We keep getting asked for a serious gas barbecue for terraces and roof gardens, the sort that stays outside all year and gets used by whoever is cooking for six or eight. I want one on a trolley, with a lid, a side shelf left and right, and two cooking zones that can be lit and set separately. Plan for 4,000 a year. Each zone should give at least 3 kW, on butane at 30 mbar or propane at 37 mbar, and the cooking surface should be at least 0.15 m². Fat must not drip into the fire, and emptying it should need no tools. We also want somewhere to keep cooked food warm that moves out of the way when the lid opens.

The cylinder rides on board, out of sight. The largest is the 9 kg size: 310 mm across, 520 mm high, about 20 kg full, with its valve inside the collar. Its regulator hose ends in a G1/4 left-hand nut. It must light without matches, and the gas must shut off by itself if a flame dies.

With the lid shut it has to fit a space 1,300 mm wide, 800 mm deep and 1,300 mm high. Put the work surface 850 to 1,100 mm above the ground. Two people have to lift it over a step, so keep it under 70 kg without the cylinder. It should roll and lock, stand on a 10 degree slope with the lid open, and take 100 N anywhere on either shelf without tipping or bending for good. The lid should lift with no more than 45 N at the handle and stay up on its own.

**Design reasoning**

## What the brief asks of the structure

Three loads size the frame: a 200 N cylinder, 100 N at a shelf's outer edge, and a 10° slope with the lid thrown back. The fire has two conflicting needs: at least 3 kW a side close to the food, and no fat on it.

I put the deck at 965 mm, on a body 500 mm square. Two 320 mm shelves bring the width to 1,140 mm.

## Main choices

| Question | Options | Outcome |
|---|---|---|
| Where the fire sits | Ceramic infrared tiles flat under the grill | Two pairs cover 0.042 m², 23% of the grill, so about a quarter of the fat lands on them |
| | Tiles in the lid | Gas and ignition must cross a moving hinge |
| | **Tiles in the bowl's sloping side walls** | The middle stays clear for a drain; an eave covers each burner |
| What carries the body | Four-sided cabinet, 500 × 500 × 690 | 1.38 m² of 1 mm sheet, 10.8 kg before any stiffening |
| | **Two posts with two curved panels** | About 9.7 kg, with the posts standing straight on the feet |
| How the lid stays up | Springs or struts | They sit beside the flue |
| | **Weight past the pivot, against a stop** | No added mechanism |

## Fire at the sides, fat down the middle

Each burner has two bought tiles, 140 × 75 × 12 mm and rated 1.75 kW each. They face inward and 30° upward. A 0.9 mm jet passes 0.9 × 0.636 mm² × 49 m/s × 2.5 kg/m³ = 252 g/h of butane at 30 mbar, or 3.5 kW gross. Propane at 37 mbar gives about 3.4 kW.

The jet blows across an open gap into a venturi with an 18 mm throat, which must draw in all the air. The pan is a folded box, welded all round to the tile frame. The frame's screw nuts stand outside that seam, so no hole can leak mixture.

The eaves stand at 45° to the wall, so they fall 15° and keep 5° for the fat to run off on a 10° side slope; a fall of 10.8° would leave only 0.8°. Their tips reach 12.9 mm past the window's lower edge, since on that slope a drop drifts 50 mm × tan 10° = 8.8 mm as it falls past the window. Shorter eaves, ending 1.4 mm past the edge, would miss by 8.5 mm. The bowl's floor falls 10° from each side to a 108 × 280 mm drain. Below it a pressed tray holds just under 1 litre to the brim and slides out by hand once the door is open.

The grill is two slotted 3 mm plates, 190 × 480 mm each.

## Gas, spark and flame failure

A bulkhead elbow at the rear post takes the G1/4 hose nut. Gas then runs through a corrugated hose to a manifold, two plug valves and two branch hoses. Each valve has a thermocouple-held safety disc. It is off at 0°, full at 90° and low at 160°, so each zone is lit and set by itself. An igniter on one AA cell sparks across 4 mm at each burner.

## A lid that balances on its own weight

The hood has two skins with a 34 mm air gap. It turns 106° on two pins and passes over centre at about 81°. Shut, its moment is 37 N × 0.654 m = 24 N·m. Open, 24 × sin 25° = 10 N·m remains, on a 46 mm lever. That puts 220 N on two 8 × 16 mm stop bars.

The warming rack hangs between hood and links as a parallelogram, so it stays level while it swings back.

## Standing, rolling and holding the cylinder

Two feet, each 620 mm long, run left to right under the front and rear posts. Each holds a cast-iron weight of about 5.8 kg, which also takes the castors. All four castors brake; the front ones swivel and the rear ones are fixed.

A shelf tips the trolley when its load beats the weight about the castors. With the front castors swivelled inward, that takes 604 N × 253 / (570 − 253) = 480 N at the shelf's end.

Each shelf hangs on two 20 × 20 × 1.5 mm tubes that plug into the frame. The worst place is the outer front corner, where the front arm takes 100 N × 535 / 456 = 117 N. Its stress is then 117 N × 320 mm / 595 mm³ = 63 MPa.

The cylinder stands on rubber pads with 587 mm of headroom, strapped against a hoop. The right-hand panel is the door. A strip welded inside its free edge makes a closed tube, which resists twist.

## Materials and processes at 4,000 a year

Folding and rolling suit most of the sheet; press tools go only to shapes that cannot be folded.

| Pieces | Material | Process | What it asks of the shape |
|---|---|---|---|
| Pedestal panels | DC01, 1 mm | Turret punch, rolls, brake, powder | Plain flats between roll and bend |
| Posts, body panels, shelves | DC01, 1–1.5 mm | Laser, brake, powder | Inside radius of one thickness |
| Foot shells | DC01, 1.5 mm | Blank, press, pierce, powder | Generous radii, no undercut |
| Foot weights | Cast iron | Sand casting, drilling, tapping, paint | 2° draft |
| Frame tubes, shelf arms | S235 | Sawn, welded | Stock sections |
| Bowl, burner pans, hood, trims, handle | 304 | Laser, brake or rolls, TIG | Single curvature; corner gaps to weld |
| Hood cheeks, grease tray, venturi halves | 304 | Pressed | Sloping walls |
| Jets and their holders | Brass | Turned from hexagon bar | Thread reliefs, stock drills |
| Knobs, grip strip | PA6-GF30 | Injection moulded | Even walls, draft |
| Knob seats | Zinc, chromed | Die cast | Draft |
| Handle spacer | Mineral board, listed as phenolic laminate, 3 mm | Cut | Flat outline |

Bought parts include the tiles, gaskets, valves, hoses, elbow, igniter, probes, castors, door catches, strap and fasteners.

## Order of assembly

1. Weld and coat the two leg frames; bolt in the weights.
2. Join the legs with the cross channel; add castors, inlet elbow, fixed panel, hoop, shield, igniter and door.
3. Clamp the valves to the manifold on the bench and tighten the branch hoses on them.
4. Bolt on the front and rear panels, then fit the gas train.
5. Screw bowl, trims and frame together and lower them in.
6. Fit the burners through the open sides, where a spanner reaches the hose nuts. Leak test.
7. Add side panels, drip shield, grill plates and shelves.
8. Pin on the hood with its rack; push on the knobs; slide in the tray.

## Check against the brief

Release waits for the drip test of the eaves, the grip test of the castors, and the flame and heat tests.

| Target | Verdict |
|---|---|
| 1,300 × 800 × 1,300 mm, shut | Met: 1,140 × 704 × 1,165 mm |
| Work surface 850–1,100 mm | Met: 965 mm |
| Under 70 kg | Met: 61.6 kg, estimated; weigh the first sample |
| 3 kW a zone | 3.4–3.5 kW by calculation; to be tested |
| 0.15 m² of grill | Met: 0.18 m² |
| 9 kg cylinder, G1/4 left-hand | Met: 587 mm of headroom for 520 mm, and 408 mm between the posts for 310 mm; the panels hide it, as they reach from 112 to 798 mm above the ground |
| 100 N on a shelf | Tips at 480 N; arms at 63 MPa, where S235 yields at 235 MPa; whole shelf to be tested |
| 10° slope, lid open | Estimated to tip at 15°, or 13° with the door open too; all four castors brake, as with the rear downhill the front pair carries too little weight to hold it alone; together they need a grip of tan 10° = 0.18 of the weight, which is to be tested |
| Lid 45 N, stays up | Estimated 37 N, or 41 N with 30 N of food on the rack (30 × 80 / 654 = 3.7 N more); held 25° past centre, which leaves 15° on a 10° slope; to be tested |
| Lights without matches, shuts off on flame loss | Provided; to be tested |
| No fat in the fire, emptied by hand | Tray met; on a 10° side slope drops from the eave clear the window by 12.9 − 8.8 = 4.1 mm, by calculation; to be tested |
| Warm shelf that clears the grill | Missed in part: it swings back 131 mm with the lid and clears the front 300 mm of the grill, but still hangs over the rear. Question for the buyer: is that enough? Clearing all 480 mm takes a new linkage, as longer links alone would run the rack into the open lid; its pivots are still to be worked out, and the model doesn't have it |
| Rolls and locks | Met on the level; the front castors steer, and all four brake |
| Outdoors all year | To be tested; all cut edges are deburred before powder or polish |

The weak spots that are still open:

- The venturi's air supply rests on calculation alone. Too little air makes carbon monoxide or lets the flame strike back, so test for both on each gas.
- Only about 19% of the tiles' radiation is estimated to reach the grill directly, as the eaves that keep fat off the tiles also shade the grill; the shorter ones would let through 29%. The rest heats shields and walls. Measure the heat at a full grill; if it is too low, the eaves and tiles must be laid out anew.
- Temperatures at the hood pads, and at the plastics under the body, are unknown. Measure them, and the cylinder and its hose, after a long burn at full with the lid shut; what runs too hot must be shielded or moved.
- A 250 N lean on the front ledge may leave about 0.8 mm of set in the control panel. It needs a stiffener behind the ledge, which isn't in the model yet.
- The rack hangs 78 mm above the grill, so it comes out for taller food.
- The door clears the front foot by 3 mm as drawn, and an estimated 1.9 mm after sag and play.

design.py (build123d, millimetres) builds the pieces and their assembly, and ends with product, the parts list, where each made piece names the folder of its shop programs. Its other words: bodies: what moves as one, the first standing still; joins: how the copies of a body hold; joints: a tree, each at 0 in the pose drawn; after: joints that move first; holds_by: the pair that keeps a setting, or hand, or load; stops: copies that meet at the end of a range; loops: pins that close a linkage; cables: drawn only; order: each copy with the way it comes from, and how far; show: about six seconds of the product at work; comes_out: pulls right out; carries: the load of its use; yearly: how many are made in a year; spec: the ratings, loads, sizes and flows of such a product; turn: leaves its place by turning. Part 1 of 3:

FILE: design.py
"""Two-burner infrared gas barbecue on a trolley."""
from collections import namedtuple
from math import acos, atan2, cos, degrees, hypot, radians, tan

from build123d import *


SIDES = (1, -1)
BASE = (Align.CENTER, Align.CENTER, Align.MIN)
CUT = Mode.SUBTRACT
ALONG_Y = Rot(-90, 0, 0)
GAP = 0.2  # between flanges at a corner; it is welded shut and dressed, tight on the bowl and the burner pans, and the bead is undrawn
PILOT, CLEAR4, CLEAR5, CLEAR6 = 3.2, 4.5, 5.5, 6.6  # pilot of a 4.2 tapping screw; clearance holes
CLINCH4, CLINCH5, CLINCH6 = 5.4, 6.4, 8.7  # holes of self-clinching nuts
Union = namedtuple("Union", "d pitch length nose bore")
SMALL_UNION = Union(11.11, 1.27, 12.7, 5.6, 4.8)  # 45 degree flare to SAE J513, 7/16-20 UNF
LARGE_UNION = Union(15.88, 1.411, 15.7, 7.9, 7.1)  # and 5/8-18 UNF
RELIEF, G_QUARTER = 2.5, (13.16, 1.337)  # behind a union's thread; G1/4 at the inlet

# Body. Its pieces, and the hood's, are drawn about the middle of the deck, which is level with the shelves.
DECK_Z, BODY, BODY_H, PANEL_T = 965, 500, 158, 1
HALF = BODY / 2
SHELF_W, SHELF_H, TRIM_D, SHELF_T = 320, 40, 57, 1
RECESS, RECESS_Y = 8, 187  # air gap between shelf and body
VENT_D, VENT_PITCH = 6, 20
SUPPORT_T, SUPPORT_H, SILL_W, GUARD_W = 2, 10, 24, 110
ARM, ARM_Y, ARM_Z, ARM_REACH = 20, 228, -17, 130
TUBE, TUBE_WALL, THIN_WALL, RAIL_T, RIM_X = 25, 2, 1.5, 1.5, 209
FRAME_TOP = ARM_Z + TUBE / 2
ARM_L = ARM_REACH + SHELF_W - SHELF_T

# Trolley
FOOT_Y, FOOT_L, FOOT_W, FOOT_T = 225, 620, 50, 1.5
FOOT_Z, FOOT_END, FOOT_TOP, FOOT_KNEE = 66, 96, 109, 105
FOOT_CROWN, FOOT_CORNER = 1400, 10
FOOT_EDGE = 4.5  # the radius that a drawn shell needs
WEIGHT_Z, WEIGHT_BOLT_X, DRAIN_D = 67, 26, 4
CASTOR_X, FIXED_X, CASTOR_TRAIL, WHEEL_D, WHEEL_W = 274, 270, 21, 50, 42
CASTOR_PLATE_T, CASTOR_HOLE = 3, 27  # the fixed castor's plate
CASTOR_TAPS = [(s * FIXED_X + e * CASTOR_HOLE, 0) for s in SIDES for e in SIDES]
POST_W, POST_D, POST_LIP, POST_T = 86, 42, 20, 1.5
PLATE_T, BODY_BOLT_X, TONGUE_Y, TONGUE_HOLE = 4, 88, 187, 16.5
POST_TOP = DECK_Z - BODY_H - PLATE_T
LIP_X, LIP_Y = 32, FOOT_Y - POST_D / 2  # the screws in the posts' lips
CYLINDER_D = 310  # the largest gas cylinder: 9 kg, up to 520 high, with its valve inside the collar
CHANNEL_TOP, CHANNEL_W, CHANNEL_H, CHANNEL_T, PAD_W, PAD_T = 163, 170, 47, 1.5, 60, 2
STICK_D, STICK_L, STICK_HOOK, STICK_GRIP, STICK_END, STICK_WEB = 2, 240, 8, 2.5, 3, 8  # the lighting stick, and the web that it hangs on
STICK_NECK = STICK_HOOK * (2 - 2**0.5)
STICK_PINCH = 186  # its last bend closes past parallel, so that a match wedges in it
HOOP_Z, IGNITER_Z, SHIELD_Z, CATCH_Z, STRIP_T = 400, 690, 753, (280, 630), 1.5
DOOR_Z, DOOR_TOP, DOOR_T, DOOR_GAP = 112, 798, 1, 3
DOOR_R, DOOR_CENTRE, DOOR_ARC, DOOR_EDGE_R = 292, -113, 53, 7
SHIELD_R = DOOR_R - 34
DOOR_COLUMNS, DOOR_ROWS, DOOR_FIRST_ROW = 23, 30, 160
PULL_L, PULL_H, PULL_Z, PULL_ANGLE = 90, 25, 772, 20  # finger slots under the body
RIM_W, RIM_T, AXLE_D, AXLE_SEAT = 28, 1.5, 8, 10
DOOR_OPEN, FLANGE_SCREW_Y, FLANGE_SCREW_Z, STAGGER = 141, 216, (210, 460, 710), 12
DOOR_X = POST_W / 2 + DOOR_GAP
DOOR_APEX = DOOR_CENTRE + DOOR_R / cos(radians(DOOR_ARC))  # where the end tangents meet
DOOR_Y = (DOOR_APEX - DOOR_X) / tan(radians(DOOR_ARC))
AXLE_X, AXLE_Y = DOOR_X + DOOR_EDGE_R, DOOR_Y - DOOR_EDGE_R / tan(radians(DOOR_ARC / 2))
FLANGE_EDGE_Y = LIP_Y + 4  # where the door's flanges end
STILE_Y, STILE_L = FLANGE_EDGE_Y + DOOR_T, DOOR_TOP - DOOR_Z - 2 * RIM_T  # from the edge of the door's flange to its skin, between the rims
STILE_W = DOOR_CENTRE + ((DOOR_R - DOOR_T) ** 2 - STILE_Y**2) ** 0.5 - DOOR_X - DOOR_T
FOOT_AXLE = (-AXLE_X, FOOT_Y - AXLE_Y)
AXLE_Z = FOOT_TOP - FOOT_T - AXLE_SEAT
AXLE_L = POST_TOP + PLATE_T - AXLE_Z - 0.7

# Bowl, burners and grease tray
BOWL_T, BOWL_X, BOWL_Y, BOWL_Z, BOWL_LEAN, BOWL_KNEE, BOWL_FLARE = 1, 129, 160, -127, 30, -47, 50
FLOOR_X, FLOOR_FALL, DRAIN_Y, RIM_Y, RIM_H = 60, 10, 140, 244, 5.5
BOWL_TOP, FLOOR_Z = FRAME_TOP + BOWL_T, BOWL_Z - (BOWL_X - FLOOR_X) * tan(radians(FLOOR_FALL))
DRIP_X = 100
DRIP_Z = FLOOR_Z + (DRIP_X + BOWL_T - FLOOR_X) * tan(radians(FLOOR_FALL)) + BOWL_T / cos(radians(FLOOR_FALL))
BURNER_Z, BURNER_T, BURNER_DEPTH, BURNER_SCREW_X = -69, 1, 58, 49
BURNER_X = BOWL_X + (BURNER_Z - BOWL_Z) * tan(radians(BOWL_LEAN))
TILE_L, TILE_W, TILE_T, TILE_LAP, GASKET_T, GASKET_SQUEEZE = 140, 75, 12, 5, 2.2, 0.8
WELD_LAND = 3  # of the tile frame beyond the pan's ends, for a fillet of 1
DIFFUSER_H, DIFFUSER_PLAY = 8, 0.6  # it is pushed to the pan's rear end, and welded
TILE_Y, PAN_Y = (TILE_L + GASKET_T) / 2, TILE_L + 1.5 * GASKET_T  # a tile's middle, and the pan's inner end
WINDOW = (TILE_W - 2 * TILE_LAP, 2 * (PAN_Y - GASKET_T - TILE_LAP))
MIXER_D, MIXER_W, MIXER_T, MIXER_DEPTH, MIXER_L, THROAT_D = 30, 44, 0.8, 38, 200, 18
MOUTH_D = MIXER_D - 2 * MIXER_T
VENTURI = [(0, MOUTH_D), (16, MOUTH_D), (30, THROAT_D), (80, THROAT_D), (MIXER_L, MOUTH_D)]  # (along, bore): collar, inlet, throat and cone
BRIDGE_Y, BRIDGE_W, BRIDGE_LAP, AIR_GAP = -188, 20, 10, 31  # the jet blows into the tube's open mouth, and draws all the air
HOLDER_D, HOLDER_IN, HOLDER_HEX, HOLDER_AF = 10, 10, 8, 18
JET_THREAD, JET_IN, JET_OUT, JET_AF, JET_BORE = (6, 0.75), 9, 8, 8, 2.5
JET_TAP = JET_IN + 2
JET_D = 0.9  # 0.91 for 3.5 kW of butane at 30 mbar or propane at 37; the nearest stock drill
PROBE_X, PROBE_OUT, SPARK_GAP = 22, 13, 4
TRAY_L, TRAY_W, TRAY_H, TRAY_DRAFT, TRAY_CORNER, TRAY_RIM, TRAY_GRIP = 158, 288, 22, 15, 20, 15, 144  # length and width of its floor
TRAY_Z, TRAY_PLAY, RUNNER_X = -200, 1.5, 78
GRILL_W, GRILL_L, GRILL_T, GRILL_SLOT, GRILL_GAP, GRILL_BAR = 190, 480, 3, 196, 13.5, 5

# Knobs and gas train
KNOB_X, KNOB_Z, KNOB_D, KNOB_L, KNOB_OUT, SEAT_H, SEAT_T = 70, -116, 61, 49, 10, 4.5, 2
KNOB_BAND, KNOB_RIBS = (15, 42), 48
KNOB_MARK, MARK_D = Pos(0, KNOB_D / 2, KNOB_BAND[0] - 4) * ALONG_Y, 4
KNOB_FLOOR, KNOB_WALL, KNOB_BOSS, SLEEVE_L, SLEEVE_T = KNOB_L - 4, 2.5, 16, 12, 0.3
STEM_D, STEM_FLAT, VALVE_SCREW, VALVE_PUSH, VALVE_HIGH, VALVE_LOW = 8, 2.5, 17, 4, 90, 160
KNOB_TICKS, INDEX_UP = {0: 1, VALVE_HIGH: 3, VALVE_LOW: 2}, 36  # the widths of the ticks for off, high and low, and the dot that they are read by
INLET_Y, OUTLET_Y, MAGNET_Y, OUTLET_L, SADDLE, CLAMP_T = 27, 13, 55, 27, 13, 3  # from the valve's face and axis
CLAMP_HOLES = [(9, 10), (-9, -10)]
MANIFOLD, MANIFOLD_L, NIPPLE_HEX, NIPPLE_AF, HOSE_X = 15, 180, 6, 20, -158
PORT_D, PLUG_T, SPIGOT_D, SPIGOT_L = 6, 2, 11.8, 6
VALVE_Y = -HALF + PANEL_T
MANIFOLD_Y, MANIFOLD_Z = VALVE_Y + INLET_Y, KNOB_Z - SADDLE - MANIFOLD / 2

# Hood. All its arches have one centre; the flats at their ends are tangent at two angles.
ARCH_Y, ARCH_Z, ARCH_FRONT, ARCH_REAR = 62, -700, -22.7, 14
SKIN_R, LINER_R, CREASE_R, SKIRT_R, CAP_R = 900, 865, 813, 767, 770
HOOD_W, SKIRT_X, CREASE_STEP, HOOD_T, HOOD_OPEN = 528, 253, 7, 0.8, 106
SPACER_T, HANDLE_T, HANDLE_TIP, HANDLE_HEEL = 3, 1, Vector(-396, 77), Vector(-357, 58)
WALL_FOOT = Vector(-252, 3)
PAD_X, PAD_Y, RIB_D = 205, -235, 22
BACK_Y, BACK_TOP = RIM_Y - BOWL_T - 0.5, 110  # the cooking chamber's rear wall, under a flue slot of 33
STOP_Y, STOP_Z, STOP_W, STOP_H = 276, 40, 8, 16  # the face that stops the open hood
STOP_L = STOP_Y - BACK_Y
CAP_REAR, SKIRT_REAR = 258, Vector(257, 39)
GRIP_KNEE, GRIP_END, GRIP_WALL = Vector(39, 0), Vector(71, 45), 2.5  # under the handle
CHEEK_X, CHEEK_T, LINK_T, LINK_W, WASHER_T, PIN_D, SIDE_PLAY = 220, 2, 2, 16, 3, 6, 1
HINGE_GRIP, RACK_GRIP = CHEEK_T + WASHER_T + LINK_T + 2 * SIDE_PLAY, 2 * LINK_T + 1.5 * SIDE_PLAY
HINGE, LINK_PIVOT, CRANK = Vector(258, 86), Vector(70, 50), Vector(-80, 30)  # a parallelogram
RACK_W, RACK_ROD, RACK_RODS, RACK_PITCH = 12, 5, 8, 20
RACK_AHEAD = 2.5 * RACK_PITCH  # of its front pins, so that it stays over the bowl when the hood is open
HOOD_X = HOOD_W / 2
RACK_FRONT, RACK_REAR = LINK_PIVOT + CRANK, HINGE + CRANK
LINK_X = CHEEK_X - CHEEK_T - WASHER_T - SIDE_PLAY - LINK_T
RACK_X = LINK_X - SIDE_PLAY - LINK_T
ROD_L = 2 * RACK_X + LINK_T
RODS = [RACK_FRONT + Vector(k * RACK_PITCH - RACK_AHEAD, 0) for k in range(RACK_RODS)]
RAILS = [RODS[0] + Vector(-4, 16), RODS[-1] + Vector(14, 16)]  # two raised rods keep food on the rack


def arch(r, angle, along=0):
    """(y, z) on the tangent to an arch of the hood."""
    return Vector(ARCH_Y, ARCH_Z) + Vector(along, r).rotate(Axis.Z, -angle)


def arch_at(r, y):
    return Vector(y, ARCH_Z + (r**2 - (y - ARCH_Y) ** 2) ** 0.5)


def arch_apex(r, front=ARCH_FRONT, rear=ARCH_REAR):
    """The corner that a rolled arch rounds off, and its radius."""
    return arch(r / cos(radians(rear - front) / 2), (front + rear) / 2), r


def at_x(x, point):
    return Vector(x, point.X, point.Y)


def facing(at, way):
    return Plane(at, z_dir=way).location


BROW, CHIN = arch(SKIN_R, ARCH_FRONT, -9), arch(LINER_R, ARCH_FRONT, -30)  # corners of the hood's front
NAPE, TAIL = arch(SKIN_R, ARCH_REAR, 8), arch(LINER_R, ARCH_REAR, 42)  # and of its rear
DOWN = (CHIN - BROW).normalized()
BACK = DOWN.rotate(Axis.Z, 90)
NOSE = (HANDLE_HEEL - HANDLE_TIP).normalized()
CAP_CORNER = arch_at(CAP_R, CAP_REAR)
WALL = (WALL_FOOT - CHIN).normalized()  # down the hood's front wall

# Places
DECK, TURNED = Pos(0, 0, DECK_Z), Rot(0, 0, 180)
FRAMES = [Pos(0, -FOOT_Y, 0), TURNED * Pos(0, -FOOT_Y, 0)]
PEDESTAL = [Pos(), Pos(DOOR_GAP, 0, 0) * TURNED]  # the door, and the fixed panel
SHELVES = [DECK * turn * Pos(HALF + SHELF_W / 2, 0, 0) for turn in (Pos(), TURNED)]
BURNERS = [Pos(s * BURNER_X, 0, BURNER_Z) * Rot(0, s * (90 + BOWL_LEAN), 0) for s in SIDES]
PANS = [b * Pos(0, 0, BURNER_T) for b in BURNERS]  # behind the tile frames
BRIDGES = [p * Pos(0, BRIDGE_Y, MIXER_DEPTH) * ALONG_Y for p in PANS]
ELECTRODES = [b * Pos(0, BOWL_T - BOWL_Y, -PROBE_OUT) * ALONG_Y for b in BURNERS]  # under the grease shields
THERMOCOUPLES = [p * Pos(s * PROBE_X, 0, 0) for s, p in zip(SIDES, ELECTRODES)]
VALVES = [Pos(s * KNOB_X, VALVE_Y, KNOB_Z) for s in SIDES]
SEATS = [v * Pos(0, -PANEL_T, 0) * Rot(90, 0, 0) for v in VALVES]
CLAMPS = [v * Pos(0, INLET_Y, -SADDLE - MANIFOLD - CLAMP_T) for v in VALVES]
NIPPLE = facing((-MANIFOLD_L / 2, MANIFOLD_Y, MANIFOLD_Z), (-1, 0, 0))
ELBOW = Pos(0, TONGUE_Y, -BODY_H)
ELBOW_OUT = facing((-10, 0, MANIFOLD_Z + BODY_H), (-1, 0, 0))
MAIN_ENDS = [NIPPLE * Pos(0, 0, NIPPLE_HEX), ELBOW * ELBOW_OUT]
GRIP = Plane(at_x(0, HANDLE_TIP), x_dir=(1, 0, 0), z_dir=at_x(0, NOSE.rotate(Axis.Z, 90))).location
IGNITER = Pos(0, -LIP_Y, IGNITER_Z) * ALONG_Y
CASTORS = [Pos(s * CASTOR_X, -FOOT_Y, 0) * Rot(0, 0, 90 - 90 * s) for s in SIDES]
FIXED_CASTORS = [Pos(s * FIXED_X, FOOT_Y, 0) * Rot(0, 0, 90) for s in SIDES]
STICK = Pos(DOOR_CENTRE, 0, 0) * Rot(0, 0, -44) * Pos(SHIELD_R - STICK_WEB / 2, 0, SHIELD_Z - ((STICK_HOOK - STICK_D / 2) ** 2 - (STICK_WEB / 2) ** 2) ** 0.5)  # hooked into the cylinder shield
PINS = [Plane(at_x(s * x, p), (0, 0, -1), (s, 0, 0)).location for x, points in ((LINK_X, (LINK_PIVOT, HINGE)), (RACK_X, (RACK_REAR, RACK_FRONT))) for p in points for s in SIDES]

# Screws, each at the face that its head bears on
WEIGHT_BOLTS = [facing((s * WEIGHT_BOLT_X, 0, WEIGHT_Z), (0, 0, -1)) for s in SIDES]
CASTOR_SCREWS = [facing((x, FOOT_Y, WEIGHT_Z - CASTOR_PLATE_T), (0, 0, -1)) for x, _ in CASTOR_TAPS]
CHANNEL_SCREWS = [facing((s * LIP_X, e * (LIP_Y - CHANNEL_T), CHANNEL_TOP - z), (0, -e, 0)) for e in SIDES for s in SIDES for z in (14, 37)]
HOOP_SCREWS = [facing((s * LIP_X, e * (LIP_Y - STRIP_T), HOOP_Z), (0, -e, 0)) for e in SIDES for s in SIDES]
SHIELD_SCREWS = [facing((s * LIP_X, e * (LIP_Y - PANEL_T), SHIELD_Z - 14), (0, -e, 0)) for e in SIDES for s in SIDES]
IGNITER_SCREWS = [IGNITER * Pos(s * LIP_X, 0, STRIP_T) for s in SIDES]
FLANGE_SCREWS = [facing((POST_T - POST_W / 2, e * FLANGE_SCREW_Y, z + e * STAGGER), (1, 0, 0)) for e in SIDES for z in FLANGE_SCREW_Z]
BODY_BOLTS = [facing((s * BODY_BOLT_X, e * FOOT_Y, -BODY_H - PLATE_T), (0, 0, -1)) for e in SIDES for s in SIDES]
SILL_SCREWS = [facing((s * (HALF - 14), e * FOOT_Y, -BODY_H), (0, 0, -1)) for s in SIDES for e in SIDES]
CORNER_SCREWS = [facing((s * HALF, e * (HALF - 14), z), (s, 0, 0)) for s in SIDES for e in SIDES for z in (-87, -52)]
RAIL_SCREWS = [facing((s * HALF, e * 90, -23), (s, 0, 0)) for s in SIDES for e in SIDES]
SHELF_SCREWS = [facing((s * (HALF + SHELF_T), e * 198, -23), (s, 0, 0)) for s in SIDES for e in SIDES]
RIM_SCREWS = [facing((s * RIM_X, y, BOWL_TOP + CHEEK_T), (0, 0, 1)) for s in SIDES for y in (-180, 0, 180)]
FRONT_SCREWS = [facing((x, VALVE_Y, -12), (0, 1, 0)) for x in (-200, 0, 200)]
TRIM_SCREWS = [facing((x, -HALF - SHELF_T, -10), (0, -1, 0)) for x in (-120, 0, 120)]  # about a shelf's middle
BURNER_HOLES = [(s * BURNER_SCREW_X, y) for s in SIDES for y in (-120, 0, 120)]
BURNER_SCREWS = [b * Pos(x, y, -BOWL_T - BURNER_T * (s * x < 0)) * Rot(180, 0, 0) for s, b in zip(SIDES, BURNERS) for x, y in BURNER_HOLES]
BURNER_NUTS = [b * Pos(x, y, BURNER_T) for b in BURNERS for x, y in BURNER_HOLES]
VALVE_SCREWS = [p * Pos(0, s * VALVE_SCREW, SEAT_T) for p in SEATS for s in SIDES]
CLAMP_SCREWS = [p * Pos(x, y, 0) * Rot(180, 0, 0) for p in CLAMPS for x, y in CLAMP_HOLES]
HANDLE_SCREWS = [facing(at_x(x, BROW + DOWN * 20 + BACK * HOOD_T), at_x(0, BACK)) for x in (-225, -75, 75, 225)]
GRIP_HOLES = [(x, 21) for x in (-200, 0, 200)]
GRIP_SCREWS = [GRIP * Pos(x, y, -2.5) * Rot(180, 0, 0) for x, y in GRIP_HOLES]
LINER_SCREWS = [facing(at_x(s * 234, arch(LINER_R - HOOD_T, a, along)), at_x(0, arch(0, a) - arch(1, a))) for a, along in ((ARCH_FRONT, -12), (ARCH_REAR, 24)) for s in SIDES]


# Sheet-metal features. The metal lies on top of a plane whose y points along the sheet; inside radii are one thickness.
def edge(at, out, up=(0, 0, 1)):
    return Plane(at, x_dir=Vector(out).cross(Vector(up)), z_dir=up)


def fold(start, width, t, angle=90):
    """Adds a bend, upward if the angle is positive, and gives the plane beyond it."""
    axis = Axis(start.from_local_coords((0, 0, 2 * t if angle > 0 else -t)), start.x_dir * (1 if angle > 0 else -1))
    cut = Face.make_rect(width, t, Plane(start.origin + start.z_dir * t / 2, x_dir=start.x_dir, z_dir=start.y_dir))
    add(Solid.revolve(cut, abs(angle), axis))
    return Plane(axis.position + (start.origin - axis.position).rotate(Axis((0, 0, 0), axis.direction), abs(angle)), x_dir=start.x_dir, z_dir=start.z_dir.rotate(Axis((0, 0, 0), axis.direction), abs(angle)))


def leg(start, width, t, length, end_width=None):
    """Adds a flat leg, and gives the plane at its end."""
    far = (end_width or width) / 2
    corners = [(-width / 2, 0), (width / 2, 0), (far, length), (-far, length)]
    add(Solid.extrude(Face(Wire.make_polygon([start.from_local_coords(c) for c in corners])), start.z_dir * t))
    return Plane(start.origin + start.y_dir * length, x_dir=start.x_dir, z_dir=start.z_dir)


def flange(start, width, t, height, wider=0):
    """A square flange, its height measured outside."""
    return leg(fold(start, width, t), width + 2 * wider, t, height - 2 * t)


def tray(length, width, height, t, up=1):
    """A folded box about the middle of its outer face, open toward +z or -z."""
    z = (0, 0, up)
    leg(edge((0, 2 * t - width / 2, 0), (0, 1, 0), z), length - 4 * t, t, width - 4 * t)
    for s in SIDES:
        flange(edge((0, s * (width / 2 - 2 * t), 0), (0, s, 0), z), length - 4 * t, t, height, t)
        flange(edge((s * (length / 2 - 2 * t), 0, 0), (s, 0, 0), z), width - 4 * t, t, height, t - GAP)

def section(t, *corners):
    """The section of a bent sheet. The corners run along one face with the metal to the left; (corner, radius) is rolled."""
    rolled = [c[1] if not isinstance(c, Vector) and not isinstance(c[0], (int, float)) else None for c in corners]
    near = [Vector(c[0] if r else c) for c, r in zip(corners, rolled)]
    ways = [(b - a).normalized() for a, b in zip(near, near[1:])]
    pairs = list(zip([ways[0], *ways], [*ways, ways[-1]]))
    far = [p + (a + b).rotate(Axis.Z, 90) * t / (1 + a.dot(b)) for p, (a, b) in zip(near, pairs)]
    face = Face(Wire.make_polygon(near + far[::-1]))
    for p, q, r, (a, b) in list(zip(near, far, rolled, pairs))[1:-1]:
        left = a.cross(b).Z > 0
        r = r or (2 * t if left else t)
        for corner, radius in ((p, r), (q, r - t if left else r + t)):
            face = face.fillet_2d(radius, [face.vertices().sort_by_distance(corner)[0]])
    return face if face.normal_at().Z > 0 else -face


def holes(places, d, depth=12):
    with Locations(*places):
        Cylinder(d / 2, depth, mode=CUT)


def hexagon(place, flats, length):
    add(place * Solid.extrude(Face(Wire.make_polygon([Vector(flats / 3**0.5, 0).rotate(Axis.Z, 60 * k) for k in range(6)])), (0, 0, length)))


def turned(*profile):
    """A solid about z from (radius, z) corners."""
    return Solid.revolve(Face(Wire.make_polygon([(r, 0, z) for r, z in profile])), 360, Axis.Z)


def taper_at(union):
    return union.length - (union.d - union.nose) / 2

def nipple(union, relief=0):
    """A flare union's male end, along z, with the relief of its thread."""
    r, root = union.d / 2, union.d / 2 - 0.8 * union.pitch
    foot = [(root, 0), (root, relief), (r, relief)] if relief else [(r, 0)]
    return turned((0, 0), *foot, (r, taper_at(union)), (union.nose / 2, union.length), (0, union.length))


# Trolley
def foot_form(inset, bottom):
    """The outside of a foot, or what lies so far inside it."""
    slope = (FOOT_TOP - FOOT_END) / (FOOT_L / 2 - FOOT_KNEE)
    with BuildPart() as form:
        with BuildSketch(Plane.XZ) as side:
            top = [(FOOT_L, FOOT_END - slope * FOOT_L / 2 - inset), (FOOT_KNEE, FOOT_TOP - inset)]
            Polygon((FOOT_L, bottom), *top, *[(-x, z) for x, z in top[::-1]], (-FOOT_L, bottom), align=None)
            fillet(side.vertices().group_by(Axis.Y)[-1], FOOT_CROWN - inset)
        extrude(amount=FOOT_W, both=True)
        with BuildSketch(Plane.XY.offset(bottom)):
            RectangleRounded(FOOT_L - 2 * inset, FOOT_W - 2 * inset, FOOT_CORNER - inset)
        extrude(amount=FOOT_TOP - bottom + 1, mode=Mode.INTERSECT)
        upper = form.edges().filter_by(lambda e: e.bounding_box().min.Z > bottom + 1)
        fillet(upper.filter_by(lambda e: abs(e.center().Y) > FOOT_W / 2 - FOOT_CORNER or abs(e.center().X) > FOOT_L / 2 - FOOT_CORNER), FOOT_EDGE - inset)
    return form.part


def make_foot_shell():
    with BuildPart() as p:
        add(foot_form(0, FOOT_Z))
        add(foot_form(FOOT_T, FOOT_Z - 1), mode=CUT)
        holes([(s * WEIGHT_BOLT_X, 0, FOOT_TOP) for s in SIDES], CLINCH6)
        holes([(*FOOT_AXLE, FOOT_TOP)], AXLE_D + 0.5)
    return p.part


def weight_casting():
    seat = FOOT_TOP - FOOT_T
    with BuildPart() as p:
        with BuildSketch(Plane.XY.offset(WEIGHT_Z)):
            RectangleRounded(FOOT_L - 12, FOOT_W - 8, 8)
        extrude(amount=seat - WEIGHT_Z, taper=2)
        with BuildSketch(Plane.XZ):
            Polygon((62, seat), (72, seat - 3), (FOOT_L / 2, FOOT_END - 5), (FOOT_L / 2, seat + 1), (62, seat + 1), align=None)
            mirror(about=Plane.YZ)
        extrude(amount=FOOT_W, both=True, mode=CUT)
    return p.part


def make_foot_weight():
    seat = FOOT_TOP - FOOT_T
    with BuildPart() as p:
        add(weight_casting())
        holes([(s * WEIGHT_BOLT_X, 0, seat) for s in SIDES], CLEAR6, 100)
        holes([(s * CASTOR_X, 0, seat) for s in SIDES], 8, 100)  # M8, for the swivel castors
        holes([(x, y, seat) for x, y in CASTOR_TAPS], 6, 100)  # M6, for the fixed ones
        add(Pos(*FOOT_AXLE, AXLE_Z) * turned((0, -0.3 * AXLE_D), (AXLE_D / 2 + 0.5, 0.3), (AXLE_D / 2 + 0.5, AXLE_SEAT), (0, AXLE_SEAT)), mode=CUT)
        holes([(*FOOT_AXLE, seat)], DRAIN_D, 100)  # drains the seat of the door's axle
    return p.part


def make_post():
    x, y, inside = POST_W / 2, POST_D / 2, FRAMES[0].inverse()
    with BuildPart() as p:
        with BuildSketch(Plane.XY.offset(FOOT_TOP)):
            add(section(POST_T, (POST_LIP - x, y), (-x, y), (-x, -y), (x, -y), (x, y), (x - POST_LIP, y)))
        extrude(amount=POST_TOP - FOOT_TOP)
        holes([inside * s for s in CHANNEL_SCREWS], CLINCH6)
        holes([inside * s for s in HOOP_SCREWS + SHIELD_SCREWS + IGNITER_SCREWS], PILOT)
        holes([f.inverse() * s for f in FRAMES for s in FLANGE_SCREWS], CLEAR4)
        holes([f.inverse() * Pos(POST_W, 0, 0) * s for f in FRAMES for s in FLANGE_SCREWS], 10)  # for the screwdriver
        with Locations(*[(x, FOOT_Y - FLANGE_SCREW_Y, z) for z in CATCH_Z]):
            Box(6, 12, 36, mode=CUT)  # for the catches
    return p.part


def make_top_plate():
    with BuildPart() as p:
        with BuildSketch() as plan:
            Rectangle(2 * BODY_BOLT_X + 28, POST_D + 4)
            with Locations((0, FOOT_Y - TONGUE_Y - 3)):
                Rectangle(40, 40)
            fillet(plan.vertices(), 4)
            with Locations((0, FOOT_Y - TONGUE_Y)):
                Circle(TONGUE_HOLE / 2, mode=CUT)  # leads at the front, gas at the rear
            with Locations(*[(s * BODY_BOLT_X, 0) for s in SIDES]):
                Circle(CLEAR6 / 2 + 0.5, mode=CUT)
            with Locations(FOOT_AXLE):
                Circle(AXLE_D / 2 + 0.25, mode=CUT)
        extrude(amount=PLATE_T)
    return p.part


def make_cross_channel():
    with BuildPart() as p:
        tray(CHANNEL_W, 2 * LIP_Y, CHANNEL_H, CHANNEL_T, up=-1)
        holes([Pos(0, 0, -CHANNEL_TOP) * s for s in CHANNEL_SCREWS], CLEAR6 + 0.4)
    return p.part


def make_cylinder_pad():
    with BuildPart() as p:
        with BuildSketch():
            RectangleRounded(PAD_W, 340, 4)
        extrude(amount=PAD_T)
    return p.part


def door_section():
    return section(DOOR_T, (DOOR_X, -FLANGE_EDGE_Y), ((DOOR_X, -DOOR_Y), DOOR_EDGE_R), ((DOOR_APEX, 0), DOOR_R), ((DOOR_X, DOOR_Y), DOOR_EDGE_R), (DOOR_X, FLANGE_EDGE_Y))


def make_pedestal_panel():
    def skin(angle, z):
        return Pos(DOOR_CENTRE, 0, z) * Rot(0, 0, angle) * Pos(DOOR_R, 0, 0) * Rot(0, 90, 0)

    step, pull = degrees(VENT_PITCH / DOOR_R), degrees((PULL_L - PULL_H) / DOOR_R)
    with BuildPart() as p:
        with BuildSketch(Plane.XY.offset(DOOR_Z)):
            add(door_section())
        extrude(amount=DOOR_TOP - DOOR_Z)
        holes([PEDESTAL[1].inverse() * s for s in FLANGE_SCREWS], PILOT)
        holes([skin((c - DOOR_COLUMNS // 2) * step, DOOR_FIRST_ROW + r * VENT_PITCH) for c in range(DOOR_COLUMNS) for r in range(DOOR_ROWS)], VENT_D, 4)
        for angle in (PULL_ANGLE - pull / 2, -PULL_ANGLE - pull / 2):
            holes([skin(angle, PULL_Z), skin(angle + pull, PULL_Z)], PULL_H, 6)
            add(Solid.revolve(skin(angle, PULL_Z) * Rot(90, 0, 0) * Face.make_rect(PULL_H, 6), pull, Axis((DOOR_CENTRE, 0, 0), (0, 0, 1))), mode=CUT)
    return p.part


def make_panel_rim():
    with BuildPart() as p:
        with BuildSketch() as plan:
            Polygon((DOOR_X + DOOR_T, -DOOR_Y), (DOOR_APEX, 0), (DOOR_X + DOOR_T, DOOR_Y), align=None)
            add(door_section(), mode=CUT)
            add(plan.faces().sort_by_distance((AXLE_X, AXLE_Y, 0))[0], mode=Mode.REPLACE)
            with Locations((DOOR_CENTRE, 0)):
                Circle(DOOR_R - RIM_W, mode=CUT)
            with Locations((AXLE_X, AXLE_Y), (AXLE_X, -AXLE_Y)):
                Circle(AXLE_D / 2 + 0.25, mode=CUT)
        extrude(amount=RIM_T)
    return p.part


def make_door_stile():
    """Closes the door's free edge into a tube, so that the door neither twists nor sags. The rims' holes vent and drain it."""
    with BuildPart() as p:
        Box(STILE_W, DOOR_T, STILE_L, align=Align.MIN)
    return p.part


def make_door_axle():
    with BuildPart() as p:
        Cylinder(AXLE_D / 2, AXLE_L, align=BASE)
    return p.part


def band(width):
    """An arch from the posts' lips round the left of the cylinder."""
    r, x = CYLINDER_D / 2 + STRIP_T, 46
    apex = r / cos(atan2(LIP_Y, x) - acos(r / hypot(x, LIP_Y)))
    with BuildPart() as p:
        with BuildSketch():
            add(section(STRIP_T, (-22, LIP_Y), (-x, LIP_Y), ((-apex, 0), r), (-x, -LIP_Y), (-22, -LIP_Y)))
        extrude(amount=width / 2, both=True)
        holes([Pos(0, 0, -HOOP_Z) * s for s in HOOP_SCREWS], CLEAR4 + 0.5)
    return p.part


def make_cylinder_hoop():
    return band(30)


def make_cylinder_strap():
    with BuildPart() as p:
        add(band(25))
        with Locations((p.part.bounding_box().min.X, 0, 0)):
            Box(10, 60, 32)  # the buckle opens, and draws the strap round the cylinder; drawn shut
    return p.part


def make_cylinder_shield():
    t = PANEL_T
    with BuildPart() as p:
        with BuildSketch(Plane.XY.offset(-t)):
            Rectangle(BODY, 2 * LIP_Y - 4 * t)
            for s in SIDES:
                with Locations((s * DOOR_CENTRE, 0)):
                    Circle(SHIELD_R, mode=Mode.INTERSECT)
            with Locations((0, LIP_Y), (0, -LIP_Y)):
                RectangleRounded(44, 80, 10, mode=CUT)  # for hose and leads
        extrude(amount=t)
        for s in SIDES:
            for e in SIDES:
                flange(edge((s * LIP_X, e * (LIP_Y - 2 * t), 0), (0, e, 0), (0, 0, -1)), 20, t, 24)
        holes([Pos(0, 0, -SHIELD_Z) * s for s in SHIELD_SCREWS], CLEAR4 + 0.5)
        holes([turn * Pos(0, 0, -SHIELD_Z) * STICK * Pos(-STICK_WEB, 0, 0) for turn in (Pos(), TURNED)], STICK_WEB, 20)  # for the lighting stick, whichever way round
    return p.part


def make_igniter_panel():
    with BuildPart() as p:
        with BuildSketch():
            RectangleRounded(POST_W - 4, 56, 4)
            Circle(11.25, mode=CUT)
            with Locations((LIP_X, 0), (-LIP_X, 0)):
                Circle(CLEAR4 / 2, mode=CUT)
        extrude(amount=STRIP_T)
    return p.part


def make_lighting_stick():
    """A crook, a shank, and a tight bend that holds a match."""
    with BuildPart() as p:
        with BuildLine(Plane.XZ) as wire:
            run = Line((-STICK_HOOK, -STICK_END), (-STICK_HOOK, 0))
            for radius, angle, length in ((STICK_HOOK, -180, STICK_END), (STICK_HOOK, -45, STICK_NECK), (STICK_HOOK, 45, STICK_L), (STICK_GRIP, -STICK_PINCH, 5 * STICK_END)):
                run = JernArc(run @ 1, run % 1, radius, angle)
                run = Line(run @ 1, run @ 1 + (run % 1) * length)
        with BuildSketch(Plane((-STICK_HOOK, 0, -STICK_END))):
            Circle(STICK_D / 2)
        sweep(path=wire.wire())
    return p.part


# Body
def make_body_support():
    y, inside = POST_D / 2, Pos(0, FOOT_Y, BODY_H - PANEL_T)
    with BuildPart() as p:
        with BuildSketch(Plane.YZ):
            add(section(SUPPORT_T, (-y, SUPPORT_H), (-y, 0), (y, 0), (y, SUPPORT_H)))
        extrude(amount=HALF - 3, both=True)
        holes([inside * s for s in BODY_BOLTS], CLINCH6, 20)
        holes([inside * s for s in SILL_SCREWS], PILOT)
    return p.part


def end_panel():
    """The front of the body up to the bowl's rim, with its sill and side flanges."""
    t = PANEL_T
    x = HALF - 3 * t
    leg(edge((0, -HALF, 2 * t - BODY_H), (0, 0, 1), (0, 1, 0)), 2 * x, t, BODY_H - 2 * t - 4)
    flange(edge((0, -HALF, 2 * t - BODY_H), (0, 0, -1), (0, 1, 0)), BODY - 52, t, HALF - LIP_Y)
    for s in SIDES:
        flange(edge((s * x, -HALF, FRAME_TOP - TUBE - 62), (s, 0, 0), (0, 1, 0)), 124, t, 24)  # the frame rests on it
    holes(BODY_BOLTS, CLEAR6 + 1)
    holes(CORNER_SCREWS, PILOT)


def make_control_panel():
    with BuildPart() as p:
        end_panel()
        holes(SEATS, STEM_D + 10)
        holes([s * Pos(0, INDEX_UP, 0) for s in SEATS], 3)
        holes(VALVE_SCREWS + FRONT_SCREWS, CLEAR4)
    return p.part


def make_rear_panel():  # drawn at the front and turned round
    with BuildPart() as p:
        end_panel()
        with Locations(Plane.XZ.offset(HALF) * Pos(0, -98)):
            with GridLocations(VENT_PITCH, VENT_PITCH, 21, 5):
                Cylinder(VENT_D / 2, 6, mode=CUT)
    return p.part


def side_panel(s):
    t, r = PANEL_T, CAP_R - PANEL_T - 2 * GAP
    low, rear = 2 * t - BODY_H, arch_at(r, CAP_REAR - 2.5)
    with BuildPart() as p:
        with BuildSketch(Plane.YZ.offset(s * HALF)):
            with BuildLine():
                Polyline(arch_at(r, -HALF), (-HALF, low), (HALF, low), (HALF, -1), (HALF - 1.5, -1), rear)
                RadiusArc(rear, arch_at(r, -HALF), -r)
            make_face()
            with Locations((10, -98)):
                with GridLocations(VENT_PITCH, VENT_PITCH, 20, 5):
                    Circle(VENT_D / 2, mode=CUT)
            with Locations((-214, -114)):
                with GridLocations(1, 8, 1, 9):
                    SlotOverall(16, 4, mode=CUT)  # air for the mixing tube
            with Locations((ARM_Y, ARM_Z), (-ARM_Y, ARM_Z)):
                RectangleRounded(ARM + 2, ARM + 2, 1, mode=CUT)
        extrude(amount=-s * t)
        sill = flange(edge((s * HALF, 0, low), (0, 0, -1), (-s, 0, 0)), BODY - 6, t, SILL_W)
        leg(sill, 2 * LIP_Y - 6, t, GUARD_W - SILL_W)  # keeps fingers off the burner
        holes(SILL_SCREWS + CORNER_SCREWS, CLEAR4 + 0.5)
        holes(RAIL_SCREWS + SHELF_SCREWS, CLEAR5 + 0.5)
    return p.part


def make_right_side_panel():
    return side_panel(1)


def make_left_side_panel():
    return side_panel(-1)


def square_tube(size, wall, length):
    with BuildPart() as p:
        with BuildSketch(Plane.YZ):
            RectangleRounded(size, size, wall + 1)
            RectangleRounded(size - 2 * wall, size - 2 * wall, 1, mode=CUT)
        extrude(amount=length / 2, both=True)
    return p.part


def make_frame_tube():
    return square_tube(TUBE, TUBE_WALL, BODY - 2 * PANEL_T)


def make_frame_rail():
    x = HALF - PANEL_T
    with BuildPart() as p:
        with BuildSketch(Plane.XZ):
            add(section(RAIL_T, (x, FRAME_TOP - 30), (x, FRAME_TOP), (RIM_X - 8, FRAME_TOP)))
        extrude(amount=ARM_Y - TUBE / 2, both=True)
        holes(RAIL_SCREWS + SHELF_SCREWS + RIM_SCREWS, CLINCH5)
    return p.part


def make_front_trim():
    with BuildPart() as p:
        tray(BODY, TRIM_D, SHELF_H, SHELF_T, up=-1)
        holes([Pos(0, HALF + TRIM_D / 2, 0) * s for s in FRONT_SCREWS], PILOT)
    return p.part


def make_shelf_trim():
    with BuildPart() as p:
        tray(SHELF_W - 0.5, TRIM_D, SHELF_H, SHELF_T, up=-1)
        holes([Pos(0, HALF + TRIM_D / 2, 0) * s for s in TRIM_SCREWS], CLEAR5 + 0.5)
    return p.part


def make_shelf():
    t, down = SHELF_T, (0, 0, -1)
    x, y, tab = SHELF_W / 2 - 2 * t, HALF - 2 * t, RECESS_Y + RECESS
    with BuildPart() as p:
        with BuildSketch():
            rear = [(x, y), (-x, y), (-x, tab), (RECESS - x, RECESS_Y)]
            Polygon(*rear, *[(a, -b) for a, b in rear[::-1]], align=None)
        extrude(amount=-t)
        flange(edge((x, 0, 0), (1, 0, 0), down), 2 * y, t, SHELF_H, t - GAP)
        flange(edge((RECESS - x, 0, 0), (-1, 0, 0), down), 2 * RECESS_Y - 6, t, 14)
        for e in SIDES:
            flange(edge((0, e * y, 0), (0, e, 0), down), 2 * x, t, SHELF_H, t)
            fold(edge((-x, e * (y + tab) / 2, 0), (-1, 0, 0), down), y - tab, t)
            leg(edge((-SHELF_W / 2, e * (y + RECESS_Y) / 2, -2 * t), down, (1, 0, 0)), y - RECESS_Y, t, SHELF_H - 2 * t)
            with Locations((-SHELF_W / 2, e * ARM_Y, ARM_Z)):
                Box(4, ARM + 0.4, ARM + 0.4, mode=CUT)
        holes([Pos(-HALF - SHELF_W / 2, 0, 0) * s for s in SHELF_SCREWS], CLEAR5 + 0.5)
        holes(TRIM_SCREWS + [TURNED * s for s in TRIM_SCREWS], CLINCH5)
    return p.part


def make_shelf_arm():
    return square_tube(ARM, THIN_WALL, ARM_L)

# Bowl
def make_bowl():
    t, lean, flare, knee = BOWL_T, radians(BOWL_LEAN), radians(BOWL_FLARE), 90 - BOWL_LEAN - FLOOR_FALL

    def across(z):
        return 2 * (BOWL_X + (z - BOWL_Z) * tan(lean) - t / cos(lean) - 2 * GAP)

    def along(z):
        return 2 * (BOWL_Y + max(z - BOWL_KNEE - t, 0) * tan(flare) - t - GAP)

    def rise(start, z, turn=0):
        return (z - start.origin.Z) / start.y_dir.Z - t * tan(radians(turn) / 2)

    x, y = FLOOR_X - 2 * t * tan(radians(FLOOR_FALL) / 2), BOWL_Y - 2 * t
    with BuildPart() as p:
        with BuildSketch(Plane.XY.offset(FLOOR_Z)):
            Rectangle(2 * x, 2 * y)
            RectangleRounded(2 * FLOOR_X - 12, 2 * DRAIN_Y, 10, mode=CUT)  # drain
        extrude(amount=t)
        for s in SIDES:
            floor = fold(edge((s * x, 0, FLOOR_Z), (s, 0, 0)), 2 * y, t, FLOOR_FALL)
            floor = leg(floor, along(BOWL_Z), t, rise(floor, BOWL_Z) - 2 * t * tan(radians(knee) / 2))
            wall = fold(floor, along(BOWL_Z), t, knee)
            wall = leg(wall, along(BOWL_Z), t, rise(wall, BOWL_KNEE + t))
            wall = leg(wall, along(BOWL_Z), t, rise(wall, FRAME_TOP, 90 - BOWL_LEAN), along(FRAME_TOP - t))
            leg(fold(wall, along(FRAME_TOP - t), t, BOWL_LEAN - 90), along(FRAME_TOP - t), t, 26)
            wall = fold(edge((0, s * y, FLOOR_Z), (0, s, 0)), 2 * x - 2 * t, t)
            wall = leg(wall, 2 * (FLOOR_X + 4), t, rise(wall, BOWL_Z + t), across(BOWL_Z + t))
            wall = leg(wall, across(BOWL_Z + t), t, rise(wall, BOWL_KNEE, BOWL_FLARE), across(BOWL_KNEE - t))
            wall = fold(wall, across(BOWL_KNEE - t), t, -BOWL_FLARE)
            wall = leg(wall, across(BOWL_KNEE - t), t, rise(wall, FRAME_TOP, 90 - BOWL_FLARE), across(FRAME_TOP - t))
            rim = fold(wall, across(FRAME_TOP - t), t, BOWL_FLARE - 90)
            rim = leg(rim, 2 * CHEEK_X + 12, t, RIM_Y - 2 * t - s * rim.origin.Y)
            flange(rim, 2 * (CHEEK_X - CHEEK_T - 1), t, RIM_H)  # stops the grill plates, and keeps fat off the valves
        with BuildSketch(*[Plane(b) for b in BURNERS]):
            RectangleRounded(*WINDOW, 4)
        extrude(amount=3, both=True, mode=CUT)
        holes(BURNER_SCREWS, CLEAR4 + 0.5)
        holes(RIM_SCREWS, CLEAR5 + 1)
        holes(ELECTRODES + THERMOCOUPLES, 8.3)
    return p.part

def make_tray_runner():
    """The tray slides on its ledge, and its step holds the tray's rim down."""
    web, side, step = DRAIN_Y + 2, TRAY_W / 2 + TRAY_RIM + TRAY_PLAY, TRAY_Z + TRAY_H + TRAY_PLAY
    with BuildPart() as p:
        with BuildSketch(Plane.YZ):
            add(section(BOWL_T, (BOWL_Y - 3, FLOOR_Z), (web, FLOOR_Z), (web, step), (side, step), (side, TRAY_Z), (TRAY_W / 2 - 14, TRAY_Z)))
        extrude(amount=RUNNER_X, both=True)
    return p.part


def tray_form(inset):
    """All that lies above the underside of the drawn tray, or so far inside it."""
    less, rim = inset * tan(radians(90 - TRAY_DRAFT) / 2), TRAY_H - BOWL_T + inset
    with BuildPart() as form:
        with BuildSketch(Plane.XY.offset(inset)):
            RectangleRounded(TRAY_L - 2 * less, TRAY_W - 2 * less, TRAY_CORNER - less)
        extrude(amount=rim - inset, taper=-TRAY_DRAFT)
        with Locations((0, 0, rim)):
            Box(BODY, BODY, 10, align=BASE)
        fillet(form.edges().group_by(Axis.Z)[0], 5 - inset)
        fillet(form.edges().filter_by_position(Axis.Z, rim - 0.01, rim + 0.01).filter_by(lambda e: e.length < TRAY_W + 1), 3 + inset)
    return form.part


def make_grease_tray():
    with BuildPart() as p:
        add(tray_form(0))
        add(tray_form(BOWL_T), mode=CUT)
        with BuildSketch():
            RectangleRounded(TRAY_L + 2 * TRAY_RIM, TRAY_W + 2 * TRAY_RIM, TRAY_CORNER + TRAY_RIM)
            with Locations((RUNNER_X + 5.2, 0)):
                RectangleRounded(10, TRAY_W + 2 * TRAY_RIM + 14, 2)  # its ears stop on the runners
            with Locations((TRAY_GRIP - 40, 0)):
                RectangleRounded(80, 100, 15)  # finger grip
        extrude(amount=TRAY_H + 1, mode=Mode.INTERSECT)
    return p.part


def make_drip_shield():
    y = DRAIN_Y + 10
    with BuildPart() as p:
        with BuildSketch(Plane.XZ):
            add(section(BURNER_T, (-DRIP_X, 0), (-DRIP_X, 22), (-14, 7), (14, 7), (DRIP_X, 22), (DRIP_X, 0)))
        extrude(amount=y, both=True)
        with GridLocations(2 * DRIP_X, 1, 2, 1):
            Box(6, 2 * y - 40, 30, mode=CUT)  # leaves four feet, and fat runs between them
        with GridLocations(1, 40, 1, 6):
            Cylinder(5, 20, mode=CUT)
    return p.part


def make_valve_shield():
    with BuildPart() as p:
        with BuildSketch():
            add(section(BURNER_T, (112, 0), (96, 0), (86, -10), (-86, -10), (-96, 0), (-112, 0)))
        extrude(amount=32, both=True)
    return p.part


def make_burner_pan():
    t = BURNER_T
    x, y = TILE_W / 2 + GASKET_T - t, PAN_Y - t
    with BuildPart() as p:
        leg(edge((0, -y, BURNER_DEPTH), (0, 1, 0), (0, 0, -1)), 2 * x, t, 2 * y)
        for s in SIDES:
            flange(edge((s * x, 0, BURNER_DEPTH), (s, 0, 0), (0, 0, -1)), 2 * y, t, BURNER_DEPTH, t)
            flange(edge((0, s * y, BURNER_DEPTH), (0, s, 0), (0, 0, -1)), 2 * x, t, BURNER_DEPTH, t - GAP)
        with BuildSketch(Plane.XZ.offset(PAN_Y) * Pos(0, MIXER_DEPTH)):
            add(mixer_section(MOUTH_D, MIXER_T + 0.1, MIXER_W + 0.4))
            split(bisect_by=Plane.XZ, keep=Keep.BOTTOM)
            mirror(about=Plane.XZ)
        extrude(amount=2, both=True, mode=CUT)
    return p.part


def make_tile_frame():
    """Welded all round the pan's rim, it clamps the tiles in their gasket. Its nuts stand outside the seam."""
    with BuildPart() as p:
        with BuildSketch():
            RectangleRounded(2 * BURNER_SCREW_X + 16, 2 * (PAN_Y + BURNER_T + WELD_LAND), 2)
            RectangleRounded(*WINDOW, 4, mode=CUT)
        extrude(amount=BURNER_T)
        holes(BURNER_HOLES, CLINCH4)
    return p.part


def mixer_section(bore, out, width):
    """All that lies under half of the mixing tube and its flanges, to so far outside the bore."""
    with BuildSketch(mode=Mode.PRIVATE) as half:
        Circle(bore / 2 + out)
        with Locations((0, out - MIXER_D / 2)):
            Rectangle(width, MIXER_D)
        fillet(half.vertices().filter_by(lambda v: abs(v.X) < MIXER_D / 2 + 1), 3 * MIXER_T - out)
    return half.face()


def mixer_shell(width, stations):
    outer, inner = (Solid.make_loft([Pos(0, 0, z) * mixer_section(bore, out, width).outer_wire() for z, bore in stations], ruled=True) for out in (MIXER_T, 0))
    return outer - inner


def make_mixing_tube():
    """One of the two pressed halves of a venturi."""
    with BuildPart() as p:
        add(mixer_shell(MIXER_W + 10, VENTURI))
        Box(MIXER_W, 2 * MIXER_D, MIXER_L, align=BASE, mode=Mode.INTERSECT)
    return p.part


def make_jet_bridge():
    """Holds the jet in front of the mixing tube's mouth."""
    x, top = MIXER_D / 2 + THIN_WALL, AIR_GAP + BRIDGE_LAP
    with BuildPart() as p:
        with BuildSketch(Plane.XZ):
            add(section(THIN_WALL, (-x, top), (-x, 0), (x, 0), (x, top)))
        extrude(amount=BRIDGE_W / 2, both=True)
        holes([(0, 0, 0)], HOLDER_D + 0.2)
    return p.part


def make_diffuser():
    """Spreads the mixture, and holds the tiles up on its edges."""
    with BuildPart() as p:
        tray(TILE_W - 3, 2 * PAN_Y - DIFFUSER_PLAY, DIFFUSER_H, BURNER_T, up=-1)
        with GridLocations(16, 20, 4, 13):
            Cylinder(4, 4, mode=CUT)
    return p.part


def make_grease_shield():
    """A closed eave that sheds fat past the tiles."""
    root, tip = Vector(BURNER_SCREW_X - 9, -BOWL_T), Vector(BURNER_SCREW_X - 45, -BOWL_T - 36)  # also on a side slope of 10 degrees
    with BuildPart() as p:
        with BuildSketch(Plane.XZ):
            add(section(BURNER_T, root + Vector(17, 0), root, tip))
        extrude(amount=BOWL_Y - 5, both=True)
        holes([(x, y, root.Y) for x, y in BURNER_HOLES if x > 0], CLEAR4 + 0.5)
    return p.part


def make_jet_holder():
    r = HOLDER_D / 2
    with BuildPart() as p:
        hexagon(Pos(0, 0, -HOLDER_HEX), HOLDER_AF, HOLDER_HEX)
        add(turned((0, 0), (r, 0), (r, HOLDER_IN - 0.3), (r - 0.3, HOLDER_IN), (0, HOLDER_IN)))
        add(Pos(0, 0, -HOLDER_HEX) * Rot(180, 0, 0) * nipple(SMALL_UNION, RELIEF))
        holes([(0, 0, 0)], SMALL_UNION.bore, 50)
        holes([(0, 0, HOLDER_IN)], JET_THREAD[0] - JET_THREAD[1], 2 * (JET_TAP + 2))
        holes([(0, 0, HOLDER_IN)], JET_THREAD[0], 2 * JET_TAP)
    return p.part


def make_jet():
    r = JET_THREAD[0] / 2
    with BuildPart() as p:
        hexagon(Pos(), JET_AF, JET_OUT - 3)
        add(turned((0, -JET_IN), (r - 0.6, -JET_IN), (r, 0.6 - JET_IN), (r, -1.5), (r - 0.6, -1.5), (r - 0.6, 0), (3, 0), (3, JET_OUT - 1), (2, JET_OUT), (0, JET_OUT)))
        add(turned((0, -JET_IN), (JET_BORE / 2, -JET_IN), (JET_BORE / 2, JET_OUT - 3), (JET_D / 2, JET_OUT - 2.5), (JET_D / 2, JET_OUT), (0, JET_OUT)), mode=CUT)
    return p.part


def make_grill_plate():
    t = GRILL_T
    x = GRILL_W / 2 - 2 * t
    with BuildPart() as p:
        with BuildSketch(Plane.XY.offset(-t)):
            RectangleRounded(2 * x, GRILL_L, 4)
            with GridLocations(GRILL_GAP + GRILL_BAR, GRILL_SLOT + 16, 9, 2):
                SlotOverall(GRILL_SLOT, GRILL_GAP, rotation=90, mode=CUT)
        extrude(amount=t)
        for s in SIDES:
            flange(edge((s * x, 0, 0), (s, 0, 0), (0, 0, -1)), 376, t, 16)
    return p.part


def trim_cheek(s):
    t, low = CHEEK_T, BOWL_TOP + 2 * CHEEK_T
    front, ear = arch_at(CAP_R, 4 - HALF), arch_at(CAP_R, HINGE.X - 52)  # the hinge's ear
    rear = [(HALF, low), (STOP_Y - 4, STOP_Z - STOP_H / 2 - 4), (STOP_Y - 4, STOP_Z + STOP_H)]  # carries the hood's stop
    with BuildPart() as p:
        with BuildSketch(Plane.YZ.offset(s * CHEEK_X)) as side:
            with BuildLine():
                Polyline(front, (front.X, low), *rear, HINGE + Vector(14, 14), HINGE + Vector(-10, 14), ear)
                RadiusArc(ear, front, -CAP_R)
            make_face()
            fillet(side.vertices().group_by(Axis.Y)[-1], 8)
            with Locations(HINGE, LINK_PIVOT):
                Circle(PIN_D / 2 + 0.2, mode=CUT)
        extrude(amount=-s * t)
        flange(edge((s * CHEEK_X, 0, low), (0, 0, -1), (-s, 0, 0)), 412, t, 19)
        holes(RIM_SCREWS, CLEAR5 + 0.5)
    return p.part


def make_right_trim_cheek():
    return trim_cheek(1)


def make_left_trim_cheek():
    return trim_cheek(-1)


def make_rear_trim():
    """The cooking chamber's rear wall. It is narrower where the hood's ribs pass."""
    t, low, shoulder, width = PANEL_T, BOWL_TOP + 0.5, STOP_Z + STOP_H, 2 * (RACK_X - 3)
    with BuildPart() as p:
        wall = leg(edge((0, BACK_Y - t, low), (0, 0, 1), (0, 1, 0)), 2 * (CHEEK_X - CHEEK_T), t, shoulder - low)
        flange(leg(wall, width, t, BACK_TOP - 2 * t - shoulder), width, t, 14)
    return p.part


def make_hood_stop():
    with BuildPart() as p:
        Box(STOP_W, STOP_L, STOP_H)
    return p.part


def make_trim_cap():
    with BuildPart() as p:
        with BuildSketch(Plane.YZ):
            add(section(PANEL_T, (HALF, 0), CAP_CORNER, arch_apex(CAP_R, ARCH_FRONT, ARCH_REAR), arch(CAP_R, ARCH_FRONT, -14)))
        extrude(amount=(HALF - CHEEK_X) / 2, both=True)
    return p.part


# Knobs and gas train
def stem_section(grow=0):
    return Face(Wire.make_circle(STEM_D / 2 + grow)) - Pos(0, -STEM_FLAT - grow - STEM_D / 2) * Face.make_rect(2 * STEM_D, STEM_D)
